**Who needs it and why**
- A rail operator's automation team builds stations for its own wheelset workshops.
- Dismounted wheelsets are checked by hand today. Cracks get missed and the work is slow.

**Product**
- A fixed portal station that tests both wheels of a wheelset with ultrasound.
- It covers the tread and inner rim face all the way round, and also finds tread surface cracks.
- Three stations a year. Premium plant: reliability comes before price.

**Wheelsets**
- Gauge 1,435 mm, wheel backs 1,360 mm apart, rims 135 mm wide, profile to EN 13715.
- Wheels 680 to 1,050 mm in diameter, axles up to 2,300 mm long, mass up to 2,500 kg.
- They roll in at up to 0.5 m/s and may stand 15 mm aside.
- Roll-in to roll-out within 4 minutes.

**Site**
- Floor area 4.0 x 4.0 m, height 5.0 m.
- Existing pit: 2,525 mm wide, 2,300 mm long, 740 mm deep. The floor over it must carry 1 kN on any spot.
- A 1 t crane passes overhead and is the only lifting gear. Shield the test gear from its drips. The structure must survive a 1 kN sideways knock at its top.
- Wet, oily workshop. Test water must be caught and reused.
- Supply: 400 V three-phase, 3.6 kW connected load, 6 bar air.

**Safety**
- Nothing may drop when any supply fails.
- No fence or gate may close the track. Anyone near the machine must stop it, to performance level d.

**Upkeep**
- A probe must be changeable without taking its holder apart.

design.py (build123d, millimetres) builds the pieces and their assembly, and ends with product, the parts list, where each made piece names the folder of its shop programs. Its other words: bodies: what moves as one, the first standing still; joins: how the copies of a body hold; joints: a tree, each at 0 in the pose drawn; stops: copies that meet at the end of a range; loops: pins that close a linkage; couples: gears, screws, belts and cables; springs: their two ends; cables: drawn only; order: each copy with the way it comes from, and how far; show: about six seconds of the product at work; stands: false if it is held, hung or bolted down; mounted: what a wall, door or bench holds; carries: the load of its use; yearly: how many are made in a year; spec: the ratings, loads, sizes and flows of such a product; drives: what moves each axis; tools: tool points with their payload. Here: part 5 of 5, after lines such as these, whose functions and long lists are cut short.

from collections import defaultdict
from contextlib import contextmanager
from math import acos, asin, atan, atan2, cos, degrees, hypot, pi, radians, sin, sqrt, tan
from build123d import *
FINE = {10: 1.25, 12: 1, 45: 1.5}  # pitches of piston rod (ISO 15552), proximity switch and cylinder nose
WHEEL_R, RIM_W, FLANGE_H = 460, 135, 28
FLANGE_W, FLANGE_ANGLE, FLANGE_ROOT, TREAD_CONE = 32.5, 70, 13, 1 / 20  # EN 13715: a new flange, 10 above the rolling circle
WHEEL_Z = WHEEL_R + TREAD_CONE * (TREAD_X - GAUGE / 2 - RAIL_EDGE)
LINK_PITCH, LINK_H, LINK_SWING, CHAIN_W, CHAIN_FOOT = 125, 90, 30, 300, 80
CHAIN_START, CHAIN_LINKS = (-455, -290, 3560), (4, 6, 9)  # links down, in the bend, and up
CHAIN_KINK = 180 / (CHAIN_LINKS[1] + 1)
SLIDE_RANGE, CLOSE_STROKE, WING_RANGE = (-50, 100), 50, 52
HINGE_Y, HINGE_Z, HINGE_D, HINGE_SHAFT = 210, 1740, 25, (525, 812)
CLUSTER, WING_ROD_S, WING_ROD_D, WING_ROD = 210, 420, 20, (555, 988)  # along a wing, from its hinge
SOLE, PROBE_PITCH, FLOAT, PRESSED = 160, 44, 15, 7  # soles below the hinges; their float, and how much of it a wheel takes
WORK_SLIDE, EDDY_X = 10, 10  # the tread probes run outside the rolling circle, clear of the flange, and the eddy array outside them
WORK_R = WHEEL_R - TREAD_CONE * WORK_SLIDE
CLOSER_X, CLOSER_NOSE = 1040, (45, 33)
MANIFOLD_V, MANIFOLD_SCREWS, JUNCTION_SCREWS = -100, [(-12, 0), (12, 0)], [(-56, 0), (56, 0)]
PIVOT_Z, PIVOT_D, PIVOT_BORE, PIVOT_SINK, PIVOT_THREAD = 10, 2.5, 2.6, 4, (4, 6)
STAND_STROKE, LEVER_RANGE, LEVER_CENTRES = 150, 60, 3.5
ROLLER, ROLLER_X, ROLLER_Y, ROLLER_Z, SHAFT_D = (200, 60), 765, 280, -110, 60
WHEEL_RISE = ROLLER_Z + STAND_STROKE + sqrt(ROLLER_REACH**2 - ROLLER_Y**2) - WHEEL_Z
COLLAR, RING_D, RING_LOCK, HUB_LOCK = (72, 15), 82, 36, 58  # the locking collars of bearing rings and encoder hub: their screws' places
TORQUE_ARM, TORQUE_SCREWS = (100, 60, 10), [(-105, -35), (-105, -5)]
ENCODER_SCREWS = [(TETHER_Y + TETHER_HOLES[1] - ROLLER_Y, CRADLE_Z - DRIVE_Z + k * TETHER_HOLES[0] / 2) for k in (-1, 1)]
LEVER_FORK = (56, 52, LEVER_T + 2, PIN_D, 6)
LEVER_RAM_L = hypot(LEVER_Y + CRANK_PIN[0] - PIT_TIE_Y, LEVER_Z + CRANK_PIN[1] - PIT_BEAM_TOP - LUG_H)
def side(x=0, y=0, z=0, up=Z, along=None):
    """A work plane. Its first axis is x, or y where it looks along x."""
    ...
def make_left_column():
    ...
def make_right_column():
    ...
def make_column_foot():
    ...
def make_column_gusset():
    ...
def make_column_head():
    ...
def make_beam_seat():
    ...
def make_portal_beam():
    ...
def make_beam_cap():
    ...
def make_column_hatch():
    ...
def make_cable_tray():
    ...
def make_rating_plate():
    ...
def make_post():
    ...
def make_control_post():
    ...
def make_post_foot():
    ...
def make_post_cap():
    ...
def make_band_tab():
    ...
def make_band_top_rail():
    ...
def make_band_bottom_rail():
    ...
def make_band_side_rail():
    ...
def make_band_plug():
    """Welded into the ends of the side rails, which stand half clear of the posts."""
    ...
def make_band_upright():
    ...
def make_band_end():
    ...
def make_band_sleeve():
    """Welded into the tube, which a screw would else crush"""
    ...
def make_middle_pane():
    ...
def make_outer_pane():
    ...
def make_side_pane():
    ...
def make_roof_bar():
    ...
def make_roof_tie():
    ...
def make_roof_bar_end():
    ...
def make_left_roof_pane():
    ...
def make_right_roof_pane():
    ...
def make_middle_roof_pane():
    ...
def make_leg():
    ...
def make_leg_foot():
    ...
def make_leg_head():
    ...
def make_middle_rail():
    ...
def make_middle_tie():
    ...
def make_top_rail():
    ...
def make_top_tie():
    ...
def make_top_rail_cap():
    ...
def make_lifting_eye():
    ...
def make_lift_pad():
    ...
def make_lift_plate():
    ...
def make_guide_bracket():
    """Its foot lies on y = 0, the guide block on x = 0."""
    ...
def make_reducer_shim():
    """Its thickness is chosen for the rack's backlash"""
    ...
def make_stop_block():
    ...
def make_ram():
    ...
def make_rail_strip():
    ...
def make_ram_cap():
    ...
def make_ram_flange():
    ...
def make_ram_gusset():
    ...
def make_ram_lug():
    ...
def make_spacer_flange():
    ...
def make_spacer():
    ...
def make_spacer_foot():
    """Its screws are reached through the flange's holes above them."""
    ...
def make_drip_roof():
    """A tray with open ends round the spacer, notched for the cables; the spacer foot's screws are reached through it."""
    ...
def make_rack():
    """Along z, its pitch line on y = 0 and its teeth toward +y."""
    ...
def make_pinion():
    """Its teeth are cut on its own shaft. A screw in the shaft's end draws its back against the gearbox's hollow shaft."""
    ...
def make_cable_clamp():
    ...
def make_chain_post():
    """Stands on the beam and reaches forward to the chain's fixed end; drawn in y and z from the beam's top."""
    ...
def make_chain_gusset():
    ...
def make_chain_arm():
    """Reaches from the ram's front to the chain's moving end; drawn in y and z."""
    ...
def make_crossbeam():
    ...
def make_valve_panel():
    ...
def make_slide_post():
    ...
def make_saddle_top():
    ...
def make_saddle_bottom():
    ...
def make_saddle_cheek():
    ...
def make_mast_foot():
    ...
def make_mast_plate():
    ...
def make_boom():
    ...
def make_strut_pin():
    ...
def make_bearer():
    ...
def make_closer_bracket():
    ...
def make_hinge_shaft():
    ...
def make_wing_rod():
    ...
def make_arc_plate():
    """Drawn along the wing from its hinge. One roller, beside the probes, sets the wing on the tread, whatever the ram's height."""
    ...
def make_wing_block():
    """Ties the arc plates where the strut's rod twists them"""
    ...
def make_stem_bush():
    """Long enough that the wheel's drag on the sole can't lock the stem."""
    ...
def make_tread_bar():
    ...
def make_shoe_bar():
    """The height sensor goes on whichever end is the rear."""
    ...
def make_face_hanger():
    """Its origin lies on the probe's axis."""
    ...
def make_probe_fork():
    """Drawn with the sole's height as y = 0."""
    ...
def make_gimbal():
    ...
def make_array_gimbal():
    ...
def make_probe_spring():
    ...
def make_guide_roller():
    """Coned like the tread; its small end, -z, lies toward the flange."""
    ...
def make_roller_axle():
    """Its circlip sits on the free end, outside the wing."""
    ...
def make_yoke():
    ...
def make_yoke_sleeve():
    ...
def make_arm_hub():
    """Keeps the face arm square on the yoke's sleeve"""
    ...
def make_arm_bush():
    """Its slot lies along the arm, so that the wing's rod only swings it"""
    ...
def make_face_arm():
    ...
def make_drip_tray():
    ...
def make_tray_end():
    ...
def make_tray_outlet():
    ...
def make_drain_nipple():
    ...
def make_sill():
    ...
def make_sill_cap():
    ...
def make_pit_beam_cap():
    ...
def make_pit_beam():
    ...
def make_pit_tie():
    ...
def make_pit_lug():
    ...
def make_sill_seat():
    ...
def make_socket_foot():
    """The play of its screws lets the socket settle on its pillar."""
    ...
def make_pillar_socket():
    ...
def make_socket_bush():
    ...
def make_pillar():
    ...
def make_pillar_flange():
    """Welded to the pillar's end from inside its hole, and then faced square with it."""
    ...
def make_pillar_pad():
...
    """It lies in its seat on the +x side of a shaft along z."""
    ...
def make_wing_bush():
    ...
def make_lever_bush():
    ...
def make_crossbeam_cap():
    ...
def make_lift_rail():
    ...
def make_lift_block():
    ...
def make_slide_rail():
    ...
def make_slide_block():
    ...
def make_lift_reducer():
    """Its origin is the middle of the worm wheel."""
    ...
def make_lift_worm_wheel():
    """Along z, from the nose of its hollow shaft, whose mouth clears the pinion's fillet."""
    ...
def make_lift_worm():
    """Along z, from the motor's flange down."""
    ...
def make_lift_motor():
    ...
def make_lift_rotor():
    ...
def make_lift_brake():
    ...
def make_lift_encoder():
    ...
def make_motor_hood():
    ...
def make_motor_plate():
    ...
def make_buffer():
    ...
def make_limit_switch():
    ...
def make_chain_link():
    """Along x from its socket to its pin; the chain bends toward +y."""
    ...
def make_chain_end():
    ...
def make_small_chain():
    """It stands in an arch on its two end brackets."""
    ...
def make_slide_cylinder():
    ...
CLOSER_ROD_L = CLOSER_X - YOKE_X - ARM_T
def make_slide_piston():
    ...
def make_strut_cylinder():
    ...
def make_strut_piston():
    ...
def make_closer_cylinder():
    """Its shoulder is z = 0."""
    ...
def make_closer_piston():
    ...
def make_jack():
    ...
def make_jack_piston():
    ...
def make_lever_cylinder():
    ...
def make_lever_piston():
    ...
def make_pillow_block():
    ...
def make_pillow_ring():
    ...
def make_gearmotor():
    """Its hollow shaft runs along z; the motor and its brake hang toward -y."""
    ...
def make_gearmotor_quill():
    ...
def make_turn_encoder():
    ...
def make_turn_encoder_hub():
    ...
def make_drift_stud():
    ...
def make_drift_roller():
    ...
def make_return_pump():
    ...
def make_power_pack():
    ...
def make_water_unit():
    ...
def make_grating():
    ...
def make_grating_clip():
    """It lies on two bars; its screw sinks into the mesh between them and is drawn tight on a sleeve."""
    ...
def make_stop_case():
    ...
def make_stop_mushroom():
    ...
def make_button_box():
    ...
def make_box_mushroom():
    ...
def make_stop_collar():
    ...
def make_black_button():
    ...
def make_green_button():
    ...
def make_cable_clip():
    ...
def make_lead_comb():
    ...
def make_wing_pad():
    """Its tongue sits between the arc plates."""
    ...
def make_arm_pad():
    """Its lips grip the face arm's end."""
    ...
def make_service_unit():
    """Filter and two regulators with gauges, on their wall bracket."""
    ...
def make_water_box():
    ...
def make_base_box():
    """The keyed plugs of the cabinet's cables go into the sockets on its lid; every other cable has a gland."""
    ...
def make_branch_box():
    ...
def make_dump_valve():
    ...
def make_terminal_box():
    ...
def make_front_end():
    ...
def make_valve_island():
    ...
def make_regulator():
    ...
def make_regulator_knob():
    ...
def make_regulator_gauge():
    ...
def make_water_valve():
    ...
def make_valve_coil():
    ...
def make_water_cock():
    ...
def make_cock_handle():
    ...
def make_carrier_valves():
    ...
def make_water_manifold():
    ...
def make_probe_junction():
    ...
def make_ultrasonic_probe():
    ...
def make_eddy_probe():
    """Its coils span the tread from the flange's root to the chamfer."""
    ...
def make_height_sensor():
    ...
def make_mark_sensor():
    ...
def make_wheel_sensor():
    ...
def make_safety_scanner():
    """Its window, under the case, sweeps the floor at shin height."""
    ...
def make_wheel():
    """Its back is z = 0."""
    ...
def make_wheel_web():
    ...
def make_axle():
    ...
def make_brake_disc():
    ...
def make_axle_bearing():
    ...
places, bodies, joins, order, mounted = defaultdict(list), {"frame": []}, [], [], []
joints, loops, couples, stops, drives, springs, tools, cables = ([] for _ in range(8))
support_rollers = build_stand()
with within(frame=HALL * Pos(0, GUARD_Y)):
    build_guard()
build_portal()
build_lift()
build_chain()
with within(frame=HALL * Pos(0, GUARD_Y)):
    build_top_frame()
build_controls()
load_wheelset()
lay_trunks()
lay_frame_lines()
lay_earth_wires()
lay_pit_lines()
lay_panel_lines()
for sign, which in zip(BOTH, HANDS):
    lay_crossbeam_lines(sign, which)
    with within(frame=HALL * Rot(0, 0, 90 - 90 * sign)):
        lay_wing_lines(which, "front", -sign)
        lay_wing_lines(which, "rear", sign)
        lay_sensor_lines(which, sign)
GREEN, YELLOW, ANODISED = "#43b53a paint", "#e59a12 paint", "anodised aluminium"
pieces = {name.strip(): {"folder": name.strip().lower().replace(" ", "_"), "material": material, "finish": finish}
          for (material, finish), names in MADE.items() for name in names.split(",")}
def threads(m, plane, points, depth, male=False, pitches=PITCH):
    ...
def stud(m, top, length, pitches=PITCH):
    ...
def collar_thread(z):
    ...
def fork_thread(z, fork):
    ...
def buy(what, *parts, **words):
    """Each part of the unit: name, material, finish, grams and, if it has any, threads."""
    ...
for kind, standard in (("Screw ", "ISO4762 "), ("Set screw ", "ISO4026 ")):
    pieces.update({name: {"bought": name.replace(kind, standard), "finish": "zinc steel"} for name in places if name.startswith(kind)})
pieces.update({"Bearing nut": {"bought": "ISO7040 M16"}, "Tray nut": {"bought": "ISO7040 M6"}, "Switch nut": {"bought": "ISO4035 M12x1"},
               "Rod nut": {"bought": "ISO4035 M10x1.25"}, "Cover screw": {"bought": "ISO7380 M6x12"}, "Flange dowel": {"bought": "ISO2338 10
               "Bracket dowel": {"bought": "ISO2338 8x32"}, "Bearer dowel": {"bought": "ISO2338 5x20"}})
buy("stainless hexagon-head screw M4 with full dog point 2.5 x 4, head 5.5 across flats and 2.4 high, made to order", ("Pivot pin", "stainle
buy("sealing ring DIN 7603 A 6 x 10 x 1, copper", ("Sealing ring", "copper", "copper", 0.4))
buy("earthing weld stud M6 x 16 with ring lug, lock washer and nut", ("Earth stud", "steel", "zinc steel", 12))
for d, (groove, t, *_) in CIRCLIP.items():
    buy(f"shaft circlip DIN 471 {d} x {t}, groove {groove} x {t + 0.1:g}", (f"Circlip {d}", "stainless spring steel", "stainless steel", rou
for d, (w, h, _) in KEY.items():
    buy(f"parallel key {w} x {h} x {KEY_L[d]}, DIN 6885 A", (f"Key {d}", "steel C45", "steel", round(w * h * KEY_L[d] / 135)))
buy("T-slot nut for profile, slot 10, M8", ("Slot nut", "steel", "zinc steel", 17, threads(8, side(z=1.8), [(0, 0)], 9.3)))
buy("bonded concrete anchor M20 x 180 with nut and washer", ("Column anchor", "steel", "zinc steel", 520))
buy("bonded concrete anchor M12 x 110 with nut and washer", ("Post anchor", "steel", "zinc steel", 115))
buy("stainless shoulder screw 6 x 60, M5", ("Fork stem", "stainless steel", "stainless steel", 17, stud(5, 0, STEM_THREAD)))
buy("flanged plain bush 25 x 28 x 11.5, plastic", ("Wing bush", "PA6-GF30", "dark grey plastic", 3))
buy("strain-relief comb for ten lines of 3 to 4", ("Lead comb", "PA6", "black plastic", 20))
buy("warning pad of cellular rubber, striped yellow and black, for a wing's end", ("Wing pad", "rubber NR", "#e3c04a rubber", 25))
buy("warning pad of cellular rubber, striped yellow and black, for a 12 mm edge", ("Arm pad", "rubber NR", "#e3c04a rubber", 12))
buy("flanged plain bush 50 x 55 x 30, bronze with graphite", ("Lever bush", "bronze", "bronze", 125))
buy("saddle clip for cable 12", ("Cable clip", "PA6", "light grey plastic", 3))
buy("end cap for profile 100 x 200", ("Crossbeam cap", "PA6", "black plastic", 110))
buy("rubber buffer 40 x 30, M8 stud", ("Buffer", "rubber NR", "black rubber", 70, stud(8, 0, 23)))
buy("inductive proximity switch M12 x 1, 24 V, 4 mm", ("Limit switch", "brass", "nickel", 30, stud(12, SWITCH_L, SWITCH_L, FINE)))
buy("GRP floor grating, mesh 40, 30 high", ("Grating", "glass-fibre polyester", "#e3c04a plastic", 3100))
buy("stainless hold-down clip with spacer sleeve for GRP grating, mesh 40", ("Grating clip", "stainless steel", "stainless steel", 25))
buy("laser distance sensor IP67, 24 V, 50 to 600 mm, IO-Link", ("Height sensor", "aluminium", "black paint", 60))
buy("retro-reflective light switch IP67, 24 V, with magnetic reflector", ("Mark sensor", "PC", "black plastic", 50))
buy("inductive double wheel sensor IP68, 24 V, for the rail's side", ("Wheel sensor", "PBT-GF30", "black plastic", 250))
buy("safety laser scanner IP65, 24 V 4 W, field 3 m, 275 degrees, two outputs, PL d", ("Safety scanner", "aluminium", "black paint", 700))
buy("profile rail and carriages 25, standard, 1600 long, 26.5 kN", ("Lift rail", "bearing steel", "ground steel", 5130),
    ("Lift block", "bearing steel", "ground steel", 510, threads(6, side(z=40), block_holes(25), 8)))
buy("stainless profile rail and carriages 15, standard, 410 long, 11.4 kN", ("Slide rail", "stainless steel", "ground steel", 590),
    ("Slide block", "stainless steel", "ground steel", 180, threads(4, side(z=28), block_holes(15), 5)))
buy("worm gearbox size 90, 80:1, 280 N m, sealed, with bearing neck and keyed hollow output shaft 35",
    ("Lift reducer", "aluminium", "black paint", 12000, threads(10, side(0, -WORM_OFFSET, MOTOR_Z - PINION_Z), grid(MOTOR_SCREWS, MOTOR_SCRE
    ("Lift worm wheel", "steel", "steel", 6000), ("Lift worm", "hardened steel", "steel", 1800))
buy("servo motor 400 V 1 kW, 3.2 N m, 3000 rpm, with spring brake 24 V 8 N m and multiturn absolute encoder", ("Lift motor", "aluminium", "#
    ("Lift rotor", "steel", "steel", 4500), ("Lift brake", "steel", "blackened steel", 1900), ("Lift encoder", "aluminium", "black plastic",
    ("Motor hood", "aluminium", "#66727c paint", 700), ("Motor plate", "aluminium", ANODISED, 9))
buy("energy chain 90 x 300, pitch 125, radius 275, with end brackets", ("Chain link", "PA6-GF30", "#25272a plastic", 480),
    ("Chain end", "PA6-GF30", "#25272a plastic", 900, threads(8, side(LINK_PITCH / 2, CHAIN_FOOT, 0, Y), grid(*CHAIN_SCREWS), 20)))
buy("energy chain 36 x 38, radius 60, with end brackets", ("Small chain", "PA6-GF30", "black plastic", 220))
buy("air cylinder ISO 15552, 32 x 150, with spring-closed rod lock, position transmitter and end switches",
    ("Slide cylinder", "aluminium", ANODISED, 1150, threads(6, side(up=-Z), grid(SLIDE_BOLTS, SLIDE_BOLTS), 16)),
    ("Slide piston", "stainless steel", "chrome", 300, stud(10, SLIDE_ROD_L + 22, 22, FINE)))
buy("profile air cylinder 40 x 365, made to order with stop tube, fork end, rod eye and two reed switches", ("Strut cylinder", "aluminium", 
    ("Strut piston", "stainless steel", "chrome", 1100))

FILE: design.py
buy("round air cylinder 50 x 50, made to order with long barrel, long tapped rod and two reed switches",
    ("Closer cylinder", "stainless steel", "stainless steel", 1200, stud(CLOSER_NOSE[0], CLOSER_NOSE[1], CLOSER_NOSE[1], FINE)),
    ("Closer piston", "stainless steel", "chrome", 1400, threads(10, side(z=CLOSER_ROD_L), [(0, 0)], 18)))
buy("slotted round nut M45 x 1.5", ("Closer nut", "stainless steel", "stainless steel", 90, threads(CLOSER_NOSE[0], side(z=10), [(0, 0)], 10, pitches=FINE)))
buy("hydraulic cylinder 63/36 x 150, foot flange, self-aligning rod flange, with load-holding valve and end switches", ("Jack", "steel", "black paint", 9000),
    ("Jack piston", "steel", "chrome", 4200))
buy("hydraulic cylinder 50/30 x 152, made to order with fork ends for 25 mm pins, port relief valve 75 bar and position transmitter", ("Lever cylinder", "steel", "black paint", 3500, fork_thread(0, LEVER_FORK)),
    ("Lever piston", "steel", "chrome", 2400, fork_thread(LEVER_RAM_L, LEVER_FORK)))
buy("pillow block with sealed spherical roller bearing and locking collar, shaft 60, 70 high, bolts 184 apart", ("Pillow block", "cast iron", GREEN, 3900),
    ("Pillow ring", "bearing steel", "steel", 1200, collar_thread(RING_LOCK)))
buy("worm gear motor 400 V 0.75 kW, 60:1, 23 rpm, hollow shaft 60, with separately fed spring brake 24 V", ("Gearmotor", "aluminium", "#4b545e paint", 26000, threads(10, side(z=16), TORQUE_SCREWS, 16)),
    ("Gearmotor quill", "steel", "steel", 2600))
buy("hollow-shaft encoder 60, 24 V, 5000 pulses", ("Turn encoder", "aluminium", "black paint", 900, threads(5, side(z=12), ENCODER_SCREWS, 12)),
    ("Turn encoder hub", "stainless steel", "steel", 800, collar_thread(HUB_LOCK)))
buy("stud-type track roller bearing 62 x 29, M24, sealed, for radial and axial load", ("Drift stud", "bearing steel", "steel", 440, stud(24, 0, 30)),
    ("Drift roller", "bearing steel", "ground steel", 420))
buy("hydraulic power pack 400 V 1.1 kW, 60 bar, 9 l/min, relief valve, flow divider, three 4/3 valves 24 V", ("Power pack", "steel", "#4b545e paint", 32000))
buy("water tank 30 l with supply pump 400 V 370 W, filter and level switch", ("Water unit", "stainless steel", "stainless steel", 22000))
buy("lifting station: vented sump with two inlets, submersible pump IP68 24 V 120 W, check valve, float switch and flood switch", ("Return pump", "PP", "dark grey plastic", 3500))
buy("branch box IP65 for the stop circuit", ("Branch box", "PC", "light grey plastic", 120))
buy("soft-start and dump valve G1/4, 24 V 2 W", ("Dump valve", "aluminium", "#1f9a8c paint", 450))
buy("emergency stop station, palm button 90, 2 NC", ("Stop case", "PC", "#e0a020 plastic", 220), ("Stop mushroom", "PC", "#c8161d plastic", 70))
buy("control station 24 V with emergency stop (2 NC) and five 22 mm buttons", ("Button box", "PC", "#dcdcd8 plastic", 700), ("Box mushroom", "PC", "#d8242c plastic", 25),
    ("Stop collar", "PC", "#e8b030 plastic", 3), ("Black button", "PC", "black plastic", 20), ("Green button", "PC", "#0c6a4a plastic", 20))
buy("air service unit G1/4: lockable shut-off and exhaust valve 24 V, filter, two regulators, pressure switch", ("Service unit", "aluminium", "#aab2b8 paint", 1300))
buy("steel box with water filter, flow switch and shut-off valve 24 V", ("Water box", "steel", GREEN, 4500))
buy("connector box IP65 with three keyed heavy-duty sockets and thirty glands, 400 V 16 A", ("Base box", "aluminium", "light grey paint", 5200))
buy("terminal box IP65 with 24 V fieldbus inputs", ("Terminal box", "PC", "light grey plastic", 500))
buy("front-end module IP67, 24 V 20 W, 16 channels, Ethernet", ("Front end", "aluminium", ANODISED, 2400))
buy("valve island, eight 5/2 valves 24 V 1 W", ("Valve island", "aluminium", "#8b93a3 paint", 1800))
buy("pressure regulator G1/8 with gauge", ("Regulator", "aluminium", ANODISED, 200), ("Regulator knob", "PA6", "black plastic", 25), ("Regulator gauge", "ABS", "white plastic", 60))
buy("solenoid water valve G1/4, 24 V 6 W", ("Water valve", "stainless steel", "stainless steel", 300), ("Valve coil", "PA6", "black plastic", 110))
buy("ball valve G1/4, panel type", ("Water cock", "stainless steel", "stainless steel", 280), ("Cock handle", "PA6", "black plastic", 20))
buy("valve block, three 5/2 valves 24 V 1 W, with pilot check valves and eight sensor inputs", ("Carrier valves", "aluminium", "#1f9a8c paint", 700))
buy("water manifold with fourteen throttles", ("Water manifold", "aluminium", ANODISED, 900, threads(6, side(z=14), MANIFOLD_SCREWS, 14)))
buy("coaxial junction box IP67, 16 sockets", ("Probe junction", "aluminium", ANODISED, 550))
buy("ultrasonic probe 4 MHz, 20 x 20, with irrigated shoe", ("Ultrasonic probe", "stainless steel", "stainless steel", 60))
buy("eddy-current array probe, sixteen multiplexed coils, 20 x 80", ("Eddy probe", "PA6", "black plastic", 70))
buy("railway wheelset 920 with three brake discs", ("Axle", "steel", "#2a2a2c paint", 390000), ("Wheel", "steel", "#9a7648 paint", 185000),
    ("Wheel web", "steel", "#1e1e20 paint", 150000), ("Brake disc", "cast iron", "#9a4c22 paint", 125000), ("Axle bearing", "steel", "#7a3a2a paint", 45000), prop=True)

# ---------------------------------------------------------------- a test: the stand lifts the wheelset, the ram comes down, wings and face probes close, the wheelset turns, all withdraws
WORK_LIFT = HINGE_Z - SOLE + PRESSED - WHEEL_Z - WHEEL_RISE - WORK_R
WORK_WING = 2 * degrees(atan2(CLUSTER, WORK_R + SOLE - PRESSED))
WORK_TURN = 360 * 2 * WHEEL_R / ROLLER[0]
WORK_CONE, WORK_TILT = degrees(atan(TREAD_CONE)), degrees(asin(PROBE_PITCH / (WORK_R + PIVOT_Z)))


def lowered(depth):
    """The ram, and the chain, whose bend rolls on by one link for two pitches of travel."""
    move = {"lift": depth}
    for n in range(4):
        kink = CHAIN_KINK * min(max(depth / (2 * LINK_PITCH) - n, 0), 1)
        move.update({f"link {CHAIN_LINKS[0] + n}": -kink, f"link {sum(CHAIN_LINKS[:2]) + 1 + n}": kink})
    return move


def every(value, *words):
    return {j["name"]: value for j in joints if j["name"].endswith(words[-1]) and words[0] in j["name"]}


def landed(share):
    """The wings, and their probes, which settle on the tread's curve and cone."""
    move = {**every(share * (WORK_WING - 0.03), "wing"), **every(share * WORK_CONE, "tread", "rock")}
    for n, tilt in enumerate((WORK_TILT, 0, -WORK_TILT), 1):
        pressed = PRESSED + 0.1 - (WORK_R + PIVOT_Z) * (1 - cos(radians(tilt)))
        move.update({**every(share * pressed, f"tread {n}", "float"), **every(share * tilt, f"tread {n}", "tilt")})
    return move


def closed(share):
    return {**every(share * CLOSE_STROKE, "close"), **every(share * (PRESSED + 0.2), "face", "float")}


show = [
    {"move": {"catch": LEVER_CENTRES, "eject": LEVER_CENTRES, **every(SLIDE_RANGE[0], "slide")}, "seconds": 0.3},
    {"move": {"stand": STAND_STROKE - WHEEL_RISE, **every(SLIDE_RANGE[1], "slide")}, "seconds": 0.4, "steady": True},
    {"move": {"stand": STAND_STROKE, "wheelset.slide": WHEEL_RISE, "catch": 0, "eject": 0}, "seconds": 0.3, "steady": True},
    {"move": lowered(2 * LINK_PITCH), "seconds": 0.2, "steady": True},
    {"move": {**lowered(4 * LINK_PITCH), **every(WORK_SLIDE, "slide")}, "seconds": 0.4, "steady": True},
    {"move": {**lowered(WORK_LIFT), **every(PRESSED + 0.2 - TREAD_CONE * EDDY_X, "eddy", "float"), **every(WORK_CONE, "eddy", "tilt")}, "seconds": 0.3, "steady": True},
    {"move": landed(1), "seconds": 0.7},
    {"move": closed(1), "seconds": 0.4},
    {"move": {"turn": WORK_TURN, "wheelset.turn": 360, **every(-WORK_TURN, "idler roller")}, "seconds": 2, "steady": True},
    {"move": closed(0), "seconds": 0.3},
    {"move": landed(0), "seconds": 0.5},
    {"move": {**lowered(4 * LINK_PITCH), **every(0, "eddy", "float"), **every(0, "eddy", "tilt")}, "seconds": 0.2, "steady": True},
    {"move": lowered(2 * LINK_PITCH), "seconds": 0.2, "steady": True},
    {"move": lowered(0), "seconds": 0.2, "steady": True},
    {"move": {"stand": STAND_STROKE - WHEEL_RISE, "wheelset.slide": 0}, "seconds": 0.2, "steady": True},
    {"move": {"stand": 0, "eject": LEVER_CENTRES}, "seconds": 0.3, "steady": True},
]


def copies(name, piece):
    return [place * piece for place in places[name]]


if __name__ == "__main__":
    assembly = Compound(children=[
        *copies("Sill", make_sill()),  # Sill
        *copies("Pit beam", make_pit_beam()),  # Pit beam
        *copies("Pit beam cap", make_pit_beam_cap()),  # Pit beam cap
        *copies("Sill seat", make_sill_seat()),  # Sill seat
        *copies("Post foot", make_post_foot()),  # Post foot
        *copies("Sill cap", make_sill_cap()),  # Sill cap
        *copies("Pit tie", make_pit_tie()),  # Pit tie
        *copies("Pit lug", make_pit_lug()),  # Pit lug
        *copies("Earth stud", make_earth_stud()),  # Earth stud
        *copies("Power pack", make_power_pack()),  # Power pack
        *copies("Water unit", make_water_unit()),  # Water unit
        *copies("Drip tray", make_drip_tray()),  # Drip tray
        *copies("Tray end", make_tray_end()),  # Tray end
        *copies("Tray outlet", make_tray_outlet()),  # Tray outlet
        *copies("Drain nipple", make_drain_nipple()),  # Drain nipple
        *copies("Sealing ring", make_sealing_ring()),  # Sealing ring
        *copies("Jack", make_jack()),  # Jack
        *copies("Jack piston", make_jack_piston()),  # Jack piston
        *copies("Socket foot", make_socket_foot()),  # Socket foot
        *copies("Pillar socket", make_pillar_socket()),  # Pillar socket
        *copies("Socket bush", make_socket_bush()),  # Socket bush
        *copies("Cradle beam", make_cradle_beam()),  # Cradle beam
        *copies("Cradle rib", make_cradle_rib()),  # Cradle rib
        *copies("Deck", make_deck()),  # Deck
        *copies("Drift post", make_drift_post()),  # Drift post
        *copies("Jack pad", make_jack_pad()),  # Jack pad
        *copies("Pillar", make_pillar()),  # Pillar
        *copies("Torque arm", make_torque_arm()),  # Torque arm
        *copies("Drive shaft", make_drive_shaft()),  # Drive shaft
        *copies("Gearmotor", make_gearmotor()),  # Gearmotor
        *copies("Gearmotor quill", make_gearmotor_quill()),  # Gearmotor quill
        *copies("Turn encoder", make_turn_encoder()),  # Turn encoder
        *copies("Turn encoder hub", make_turn_encoder_hub()),  # Turn encoder hub
        *copies("Pillow block", make_pillow_block()),  # Pillow block
        *copies("Pillow ring", make_pillow_ring()),  # Pillow ring
        *copies("Drive gear", make_drive_gear()),  # Drive gear
        *copies("Drift stud", make_drift_stud()),  # Drift stud
        *copies("Drift roller", make_drift_roller()),  # Drift roller
        *copies("Idler shaft", make_idler_shaft()),  # Idler shaft
        *copies("Support roller", make_support_roller()),  # Support roller
        *copies("Driven shaft", make_driven_shaft()),  # Driven shaft
        *copies("Bearing nut", make_bearing_nut()),  # Bearing nut
        *copies("Bearing hood", make_bearing_hood()),  # Bearing hood
        *copies("Hood end", make_hood_end()),  # Hood end
        *copies("Lever shaft", make_lever_shaft()),  # Lever shaft
        *copies("Lever hub", make_lever_hub()),  # Lever hub
        *copies("Wheel lever", make_wheel_lever()),  # Wheel lever
        *copies("Lever crank", make_lever_crank()),  # Lever crank
        *copies("Rail post", make_rail_post()),  # Rail post
        *copies("Rail post foot", make_rail_post_foot()),  # Rail post foot
        *copies("Lever bush", make_lever_bush()),  # Lever bush
        *copies("Shaft washer", make_shaft_washer()),  # Shaft washer
        *copies("Lever cylinder", make_lever_cylinder()),  # Lever cylinder
        *copies("Lever piston", make_lever_piston()),  # Lever piston
        *copies("Lever pin", make_lever_pin()),  # Lever pin
        *copies("Track rail", make_track_rail()),  # Track rail
        *copies("End plate", make_end_plate()),  # End plate
        *copies("Floor joist", make_floor_joist()),  # Floor joist
        *copies("Front cover", make_front_cover()),  # Front cover
        *copies("Cover screw", make_cover_screw()),  # Cover screw
        *copies("Rear cover", make_rear_cover()),  # Rear cover
        *copies("Grating", make_grating()),  # Grating
        *copies("Rail prop", make_rail_prop()),  # Rail prop
        *copies("Grating ledge", make_grating_ledge()),  # Grating ledge
        *copies("Grating clip", make_grating_clip()),  # Grating clip
        *copies("Wheel sensor", make_wheel_sensor()),  # Wheel sensor
        *copies("Return pump", make_return_pump()),  # Return pump
        *copies("Pillar pad", make_pillar_pad()),  # Pillar pad
        *copies("Pillar flange", make_pillar_flange()),  # Pillar flange
        *copies("Tether arm", make_tether_arm()),  # Tether arm
        *copies("Encoder tether", make_encoder_tether()),  # Encoder tether
        *copies("Drift cone", make_drift_cone()),  # Drift cone
        *copies("Hood wall", make_hood_wall()),  # Hood wall
        *copies("Control post", make_control_post()),  # Control post
        *copies("Post cap", make_post_cap()),  # Post cap
        *copies("Band tab", make_band_tab()),  # Band tab
        *copies("Post anchor", make_post_anchor()),  # Post anchor
        *copies("Post", make_post()),  # Post
        *copies("Band side rail", make_band_side_rail()),  # Band side rail
        *copies("Band end", make_band_end()),  # Band end
        *copies("Band upright", make_band_upright()),  # Band upright
        *copies("Band plug", make_band_plug()),  # Band plug
        *copies("Band sleeve", make_band_sleeve()),  # Band sleeve
        *copies("Side pane", make_side_pane()),  # Side pane
        *copies("Band bottom rail", make_band_bottom_rail()),  # Band bottom rail
        *copies("Band top rail", make_band_top_rail()),  # Band top rail
        *copies("Outer pane", make_outer_pane()),  # Outer pane
        *copies("Middle pane", make_middle_pane()),  # Middle pane
        *copies("Roof bar", make_roof_bar()),  # Roof bar
        *copies("Roof tie", make_roof_tie()),  # Roof tie
        *copies("Roof bar end", make_roof_bar_end()),  # Roof bar end
        *copies("Middle roof pane", make_middle_roof_pane()),  # Middle roof pane
        *copies("Left roof pane", make_left_roof_pane()),  # Left roof pane
        *copies("Right roof pane", make_right_roof_pane()),  # Right roof pane
        *copies("Column foot", make_column_foot()),  # Column foot
        *copies("Left column", make_left_column()),  # Left column
        *copies("Column head", make_column_head()),  # Column head
        *copies("Column gusset", make_column_gusset()),  # Column gusset
        *copies("Column anchor", make_column_anchor()),  # Column anchor
        *copies("Column hatch", make_column_hatch()),  # Column hatch
        *copies("Right column", make_right_column()),  # Right column
        *copies("Portal beam", make_portal_beam()),  # Portal beam
        *copies("Beam cap", make_beam_cap()),  # Beam cap
        *copies("Beam seat", make_beam_seat()),  # Beam seat
        *copies("Lift pad", make_lift_pad()),  # Lift pad
        *copies("Chain post", make_chain_post()),  # Chain post
        *copies("Chain gusset", make_chain_gusset()),  # Chain gusset
        *copies("Lift plate", make_lift_plate()),  # Lift plate
        *copies("Guide bracket", make_guide_bracket()),  # Guide bracket
        *copies("Stop block", make_stop_block()),  # Stop block
        *copies("Buffer", make_buffer()),  # Buffer
        *copies("Limit switch", make_limit_switch()),  # Limit switch
        *copies("Switch nut", make_switch_nut()),  # Switch nut
        *copies("Ram", make_ram()),  # Ram
        *copies("Ram flange", make_ram_flange()),  # Ram flange
        *copies("Ram gusset", make_ram_gusset()),  # Ram gusset
        *copies("Ram cap", make_ram_cap()),  # Ram cap
        *copies("Chain arm", make_chain_arm()),  # Chain arm
        *copies("Ram lug", make_ram_lug()),  # Ram lug
        *copies("Rail strip", make_rail_strip()),  # Rail strip
        *copies("Bracket dowel", make_bracket_dowel()),  # Bracket dowel
        *copies("Reducer shim", make_reducer_shim()),  # Reducer shim
        *copies("Lift rail", make_lift_rail()),  # Lift rail
        *copies("Lift block", make_lift_block()),  # Lift block
        *copies("Rack", make_rack()),  # Rack
        *copies("Cable clamp", make_cable_clamp()),  # Cable clamp
        *copies("Lift reducer", make_lift_reducer()),  # Lift reducer
        *copies("Lift worm wheel", make_lift_worm_wheel()),  # Lift worm wheel
        *copies("Lift worm", make_lift_worm()),  # Lift worm
        *copies("Pinion", make_pinion()),  # Pinion
        *copies("Lift motor", make_lift_motor()),  # Lift motor
        *copies("Lift rotor", make_lift_rotor()),  # Lift rotor
        *copies("Lift brake", make_lift_brake()),  # Lift brake
        *copies("Lift encoder", make_lift_encoder()),  # Lift encoder
        *copies("Motor hood", make_motor_hood()),  # Motor hood
        *copies("Motor plate", make_motor_plate()),  # Motor plate
        *copies("Crossbeam", make_crossbeam()),  # Crossbeam
        *copies("Slot nut", make_slot_nut()),  # Slot nut
        *copies("Slide rail", make_slide_rail()),  # Slide rail
        *copies("Slide post", make_slide_post()),  # Slide post
        *copies("Slide cylinder", make_slide_cylinder()),  # Slide cylinder
        *copies("Slide piston", make_slide_piston()),  # Slide piston
        *copies("Rod nut", make_rod_nut()),  # Rod nut
        *copies("Front end", make_front_end()),  # Front end
        *copies("Valve island", make_valve_island()),  # Valve island
        *copies("Valve panel", make_valve_panel()),  # Valve panel
        *copies("Regulator", make_regulator()),  # Regulator
        *copies("Regulator knob", make_regulator_knob()),  # Regulator knob
        *copies("Regulator gauge", make_regulator_gauge()),  # Regulator gauge
        *copies("Water valve", make_water_valve()),  # Water valve
        *copies("Valve coil", make_valve_coil()),  # Valve coil
        *copies("Cock handle", make_cock_handle()),  # Cock handle
        *copies("Water cock", make_water_cock()),  # Water cock
        *copies("Terminal box", make_terminal_box()),  # Terminal box
        *copies("Spacer", make_spacer()),  # Spacer
        *copies("Spacer foot", make_spacer_foot()),  # Spacer foot
        *copies("Spacer flange", make_spacer_flange()),  # Spacer flange
        *copies("Drip roof", make_drip_roof()),  # Drip roof
        *copies("Flange dowel", make_flange_dowel()),  # Flange dowel
        *copies("Shoe bar", make_shoe_bar()),  # Shoe bar
        *copies("Probe spring", make_probe_spring()),  # Probe spring
        *copies("Gimbal", make_gimbal()),  # Gimbal
        *copies("Eddy probe", make_eddy_probe()),  # Eddy probe
        *copies("Pivot pin", make_pivot_pin()),  # Pivot pin
        *copies("Probe fork", make_probe_fork()),  # Probe fork
        *copies("Fork stem", make_fork_stem()),  # Fork stem
        *copies("Bearer", make_bearer()),  # Bearer
        *copies("Bearer dowel", make_bearer_dowel()),  # Bearer dowel
        *copies("Stem bush", make_stem_bush()),  # Stem bush
        *copies("Array gimbal", make_array_gimbal()),  # Array gimbal
        *copies("Height sensor", make_height_sensor()),  # Height sensor
        *copies("Mark sensor", make_mark_sensor()),  # Mark sensor
        *copies("Lead comb", make_lead_comb()),  # Lead comb
        *copies("Wing pad", make_wing_pad()),  # Wing pad
        *copies("Arm pad", make_arm_pad()),  # Arm pad
        *copies("Arm hub", make_arm_hub()),  # Arm hub
        *copies("Saddle bottom", make_saddle_bottom()),  # Saddle bottom
        *copies("Slide block", make_slide_block()),  # Slide block
        *copies("Closer bracket", make_closer_bracket()),  # Closer bracket
        *copies("Water manifold", make_water_manifold()),  # Water manifold
        *copies("Probe junction", make_probe_junction()),  # Probe junction
        *copies("Tread bar", make_tread_bar()),  # Tread bar
        *copies("Ultrasonic probe", make_ultrasonic_probe()),  # Ultrasonic probe
        *copies("Arc plate", make_arc_plate()),  # Arc plate
        *copies("Wing block", make_wing_block()),  # Wing block
        *copies("Wing bush", make_wing_bush()),  # Wing bush
        *copies("Guide roller", make_guide_roller()),  # Guide roller
        *copies("Roller axle", make_roller_axle()),  # Roller axle
        *copies("Hinge shaft", make_hinge_shaft()),  # Hinge shaft
        *copies("Yoke", make_yoke()),  # Yoke
        *copies("Face hanger", make_face_hanger()),  # Face hanger
        *copies("Yoke sleeve", make_yoke_sleeve()),  # Yoke sleeve
        *copies("Face arm", make_face_arm()),  # Face arm
        *copies("Arm bush", make_arm_bush()),  # Arm bush
        *copies("Small chain", make_small_chain()),  # Small chain
        *copies("Closer nut", make_closer_nut()),  # Closer nut
        *copies("Closer cylinder", make_closer_cylinder()),  # Closer cylinder
        *copies("Closer piston", make_closer_piston()),  # Closer piston
        *copies("Saddle top", make_saddle_top()),  # Saddle top
        *copies("Mast foot", make_mast_foot()),  # Mast foot
        *copies("Saddle cheek", make_saddle_cheek()),  # Saddle cheek
        *copies("Mast plate", make_mast_plate()),  # Mast plate
        *copies("Boom", make_boom()),  # Boom
        *copies("Carrier valves", make_carrier_valves()),  # Carrier valves
        *copies("Strut cylinder", make_strut_cylinder()),  # Strut cylinder
        *copies("Strut piston", make_strut_piston()),  # Strut piston
        *copies("Strut pin", make_strut_pin()),  # Strut pin
        *copies("Wing rod", make_wing_rod()),  # Wing rod
        *copies("Crossbeam cap", make_crossbeam_cap()),  # Crossbeam cap
        *copies("Chain end", make_chain_end()),  # Chain end
        *copies("Chain link", make_chain_link()),  # Chain link
        *copies("Top rail", make_top_rail()),  # Top rail
        *copies("Top tie", make_top_tie()),  # Top tie
        *copies("Top rail cap", make_top_rail_cap()),  # Top rail cap
        *copies("Leg head", make_leg_head()),  # Leg head
        *copies("Leg", make_leg()),  # Leg
        *copies("Leg foot", make_leg_foot()),  # Leg foot
        *copies("Lifting eye", make_lifting_eye()),  # Lifting eye
        *copies("Middle rail", make_middle_rail()),  # Middle rail
        *copies("Middle tie", make_middle_tie()),  # Middle tie
        *copies("Stop case", make_stop_case()),  # Stop case
        *copies("Stop mushroom", make_stop_mushroom()),  # Stop mushroom
        *copies("Safety scanner", make_safety_scanner()),  # Safety scanner
        *copies("Rating plate", make_rating_plate()),  # Rating plate
        *copies("Service unit", make_service_unit()),  # Service unit
        *copies("Base box", make_base_box()),  # Base box
        *copies("Water box", make_water_box()),  # Water box
        *copies("Cable tray", make_cable_tray()),  # Cable tray
        *copies("Branch box", make_branch_box()),  # Branch box
        *copies("Tray nut", make_tray_nut()),  # Tray nut
        *copies("Dump valve", make_dump_valve()),  # Dump valve
        *copies("Button box", make_button_box()),  # Button box
        *copies("Stop collar", make_stop_collar()),  # Stop collar
        *copies("Box mushroom", make_box_mushroom()),  # Box mushroom
        *copies("Black button", make_black_button()),  # Black button
        *copies("Green button", make_green_button()),  # Green button
        *copies("Cable clip", make_cable_clip()),  # Cable clip
        *copies("Axle", make_axle()),  # Axle
        *copies("Brake disc", make_brake_disc()),  # Brake disc
        *copies("Wheel", make_wheel()),  # Wheel
        *copies("Wheel web", make_wheel_web()),  # Wheel web
        *copies("Axle bearing", make_axle_bearing()),  # Axle bearing
        *copies("Circlip 10", make_circlip(10)),  # Circlip 10
        *copies("Circlip 12", make_circlip(12)),  # Circlip 12
        *copies("Circlip 20", make_circlip(20)),  # Circlip 20
        *copies("Circlip 25", make_circlip(25)),  # Circlip 25
        *copies("Circlip 35", make_circlip(35)),  # Circlip 35
        *copies("Key 25", make_key(25)),  # Key 25
        *copies("Key 35", make_key(35)),  # Key 35
        *copies("Key 50", make_key(50)),  # Key 50
        *copies("Key 60", make_key(60)),  # Key 60
        *copies("Screw M4x8", make_screw(4, 8)),  # Screw M4x8
        *copies("Screw M4x12", make_screw(4, 12)),  # Screw M4x12
        *copies("Screw M4x20", make_screw(4, 20)),  # Screw M4x20
        *copies("Screw M5x10", make_screw(5, 10)),  # Screw M5x10
        *copies("Screw M5x16", make_screw(5, 16)),  # Screw M5x16
        *copies("Screw M5x20", make_screw(5, 20)),  # Screw M5x20
        *copies("Screw M5x25", make_screw(5, 25)),  # Screw M5x25
        *copies("Screw M5x35", make_screw(5, 35)),  # Screw M5x35
        *copies("Screw M6x12", make_screw(6, 12)),  # Screw M6x12
        *copies("Screw M6x16", make_screw(6, 16)),  # Screw M6x16
        *copies("Screw M6x25", make_screw(6, 25)),  # Screw M6x25
        *copies("Screw M6x30", make_screw(6, 30)),  # Screw M6x30
        *copies("Screw M6x50", make_screw(6, 50)),  # Screw M6x50
        *copies("Screw M8x16", make_screw(8, 16)),  # Screw M8x16
        *copies("Screw M8x20", make_screw(8, 20)),  # Screw M8x20
        *copies("Screw M8x25", make_screw(8, 25)),  # Screw M8x25
        *copies("Screw M8x30", make_screw(8, 30)),  # Screw M8x30
        *copies("Screw M8x35", make_screw(8, 35)),  # Screw M8x35
        *copies("Screw M8x55", make_screw(8, 55)),  # Screw M8x55
        *copies("Screw M10x20", make_screw(10, 20)),  # Screw M10x20
        *copies("Screw M10x25", make_screw(10, 25)),  # Screw M10x25
        *copies("Screw M10x30", make_screw(10, 30)),  # Screw M10x30
        *copies("Screw M10x35", make_screw(10, 35)),  # Screw M10x35
        *copies("Screw M10x50", make_screw(10, 50)),  # Screw M10x50
        *copies("Screw M12x30", make_screw(12, 30)),  # Screw M12x30
        *copies("Screw M12x35", make_screw(12, 35)),  # Screw M12x35
        *copies("Screw M12x40", make_screw(12, 40)),  # Screw M12x40
        *copies("Screw M12x80", make_screw(12, 80)),  # Screw M12x80
        *copies("Screw M16x40", make_screw(16, 40)),  # Screw M16x40
        *copies("Screw M16x45", make_screw(16, 45)),  # Screw M16x45
        *copies("Screw M16x70", make_screw(16, 70)),  # Screw M16x70
        *copies("Screw M16x100", make_screw(16, 100)),  # Screw M16x100
        *copies("Set screw M4x8", make_set_screw(4, 8)),  # Set screw M4x8
        *copies("Set screw M6x8", make_set_screw(6, 8)),  # Set screw M6x8
        *copies("Set screw M8x10", make_set_screw(8, 10)),  # Set screw M8x10
        *copies("Set screw M10x10", make_set_screw(10, 10)),  # Set screw M10x10
        *copies("Set screw M10x16", make_set_screw(10, 16)),  # Set screw M10x16
    ])

product = {
    "name": "Portal robot for the ultrasonic test of railway wheelsets",
    "yearly": 3,

    "pieces": pieces, "bodies": bodies, "joins": joins, "order": order,
    "joints": joints, "loops": loops, "couples": couples, "stops": stops, "springs": springs,
    "drives": drives, "tools": tools, "show": show,
    # The cabinet (main switch, 30 mA type B residual-current device, breakers, PC, PLC, drives, safety relay) stands by itself; its cables plug into the base box.
    # 400 V, 16 A from the cabinet: 6 A breaker, servo drive (2.5 A, limited to 4 A) -> lift motor, by the 14 mm cable with its brake pair; 6 A breaker, inverter
    #   (2 A) -> gear motor, by the 14 mm cable with its brake pair in the floor duct; motor breakers and contactors -> power pack (2.6 A) and supply pump (1.1 A),
    #   by the 12 mm cables in the duct.
    # Earth: a core in each of these cables, and green-yellow wires to the studs on portal, guard frame, pit frame, cradle and ram.
    # 24 V, 20 A from the cabinet, each branch fused at 6 A: lift brake (0.8 A, the servo drive's brake output); gear motor brake (1 A, a contactor of its own on the
    #   inverter's brake relay); return pump (5 A, 10 mm); scanners (0.4 A); exhaust, dump, water and hydraulic valves (4 A); by the 15 mm control cable and the
    #   terminal box the valve island, carrier valves, water valves and sensors (2 A); by the two 15 mm Ethernet and power cables the three front ends (2.5 A).
    # Inputs: lift encoder -> servo drive (9 mm); turn encoder -> shot trigger (7 mm); home and overtravel switches, both jacks' switches, lever transmitters, wheel
    #   sensors and level switch -> PLC (5 mm); pressure switch (6 mm), flow switch (the water box's 10 mm) and flood switch (the return pump's 10 mm) -> PLC;
    #   slide transmitters and mark sensor -> terminal box; reed switches, height sensors and touch switches -> carrier valve blocks (4 mm); probes -> junction -> front end.
    # Only one of power pack, lift and gear motor runs at a time, to stay within the supply.
    # The stand rises only with the ram parked and both wheel sensors covered. The height sensors give the crown and the diameter; the ram creeps its last 30 at
    #   10 mm/s, and either touch switch stops it with 5 of float left. A magnetic reflector on the axle gives the mark sensor the zero of each turn; a turn
    #   whose count of shots differs from the wetting turn's has slipped, and is repeated.
    # Stop circuit: both column buttons, the button box and both scanners, two channels -> safety relay, which takes the torque off both drives, drops the
    #   contactors, both brakes and the rod locks, vents all air and shuts the water; check valves hold the cradle and the wings.
    #   The scanners watch the floor on both sides of the track, inside the open frame and 1 m round it.
    # Air: hall main -> service unit, whose exhaust valve lies before both regulators. 6 bar -> dump valve -> chain -> valve island -> rod locks, slides (4.5 bar, outer
    #   regulator) and, at 3 bar by the two inner regulators, the carrier valves -> struts and closers. 1 bar goes by the red hoses to the closers' backs and opens them.
    # Water: tank -> water box -> chain -> cock -> main valve -> one valve and manifold a side -> probe shoes -> drip trays -> by gravity to the sump -> return pump
    #   -> tank. What misses the trays goes down the drain in the pit's floor.
    "cables": cables,
    "carries": [{"on": list(support_rollers.values()), "newtons": 24500}, {"on": ["Track rail-1", "Track rail-2"], "newtons": 24500},
                *({"on": [floor], "newtons": 1000} for floor in ("Front cover-1", "Bearing hood-1", "Grating-2"))],
    # Columns, posts, the outer ledges, power pack and tank are anchored; the pit frame, the rail props and the sump are grouted
    "stands": False, "mounted": mounted,
    "spec": {"grams": 2380000, "volts": 400, "watts": 3600},
}
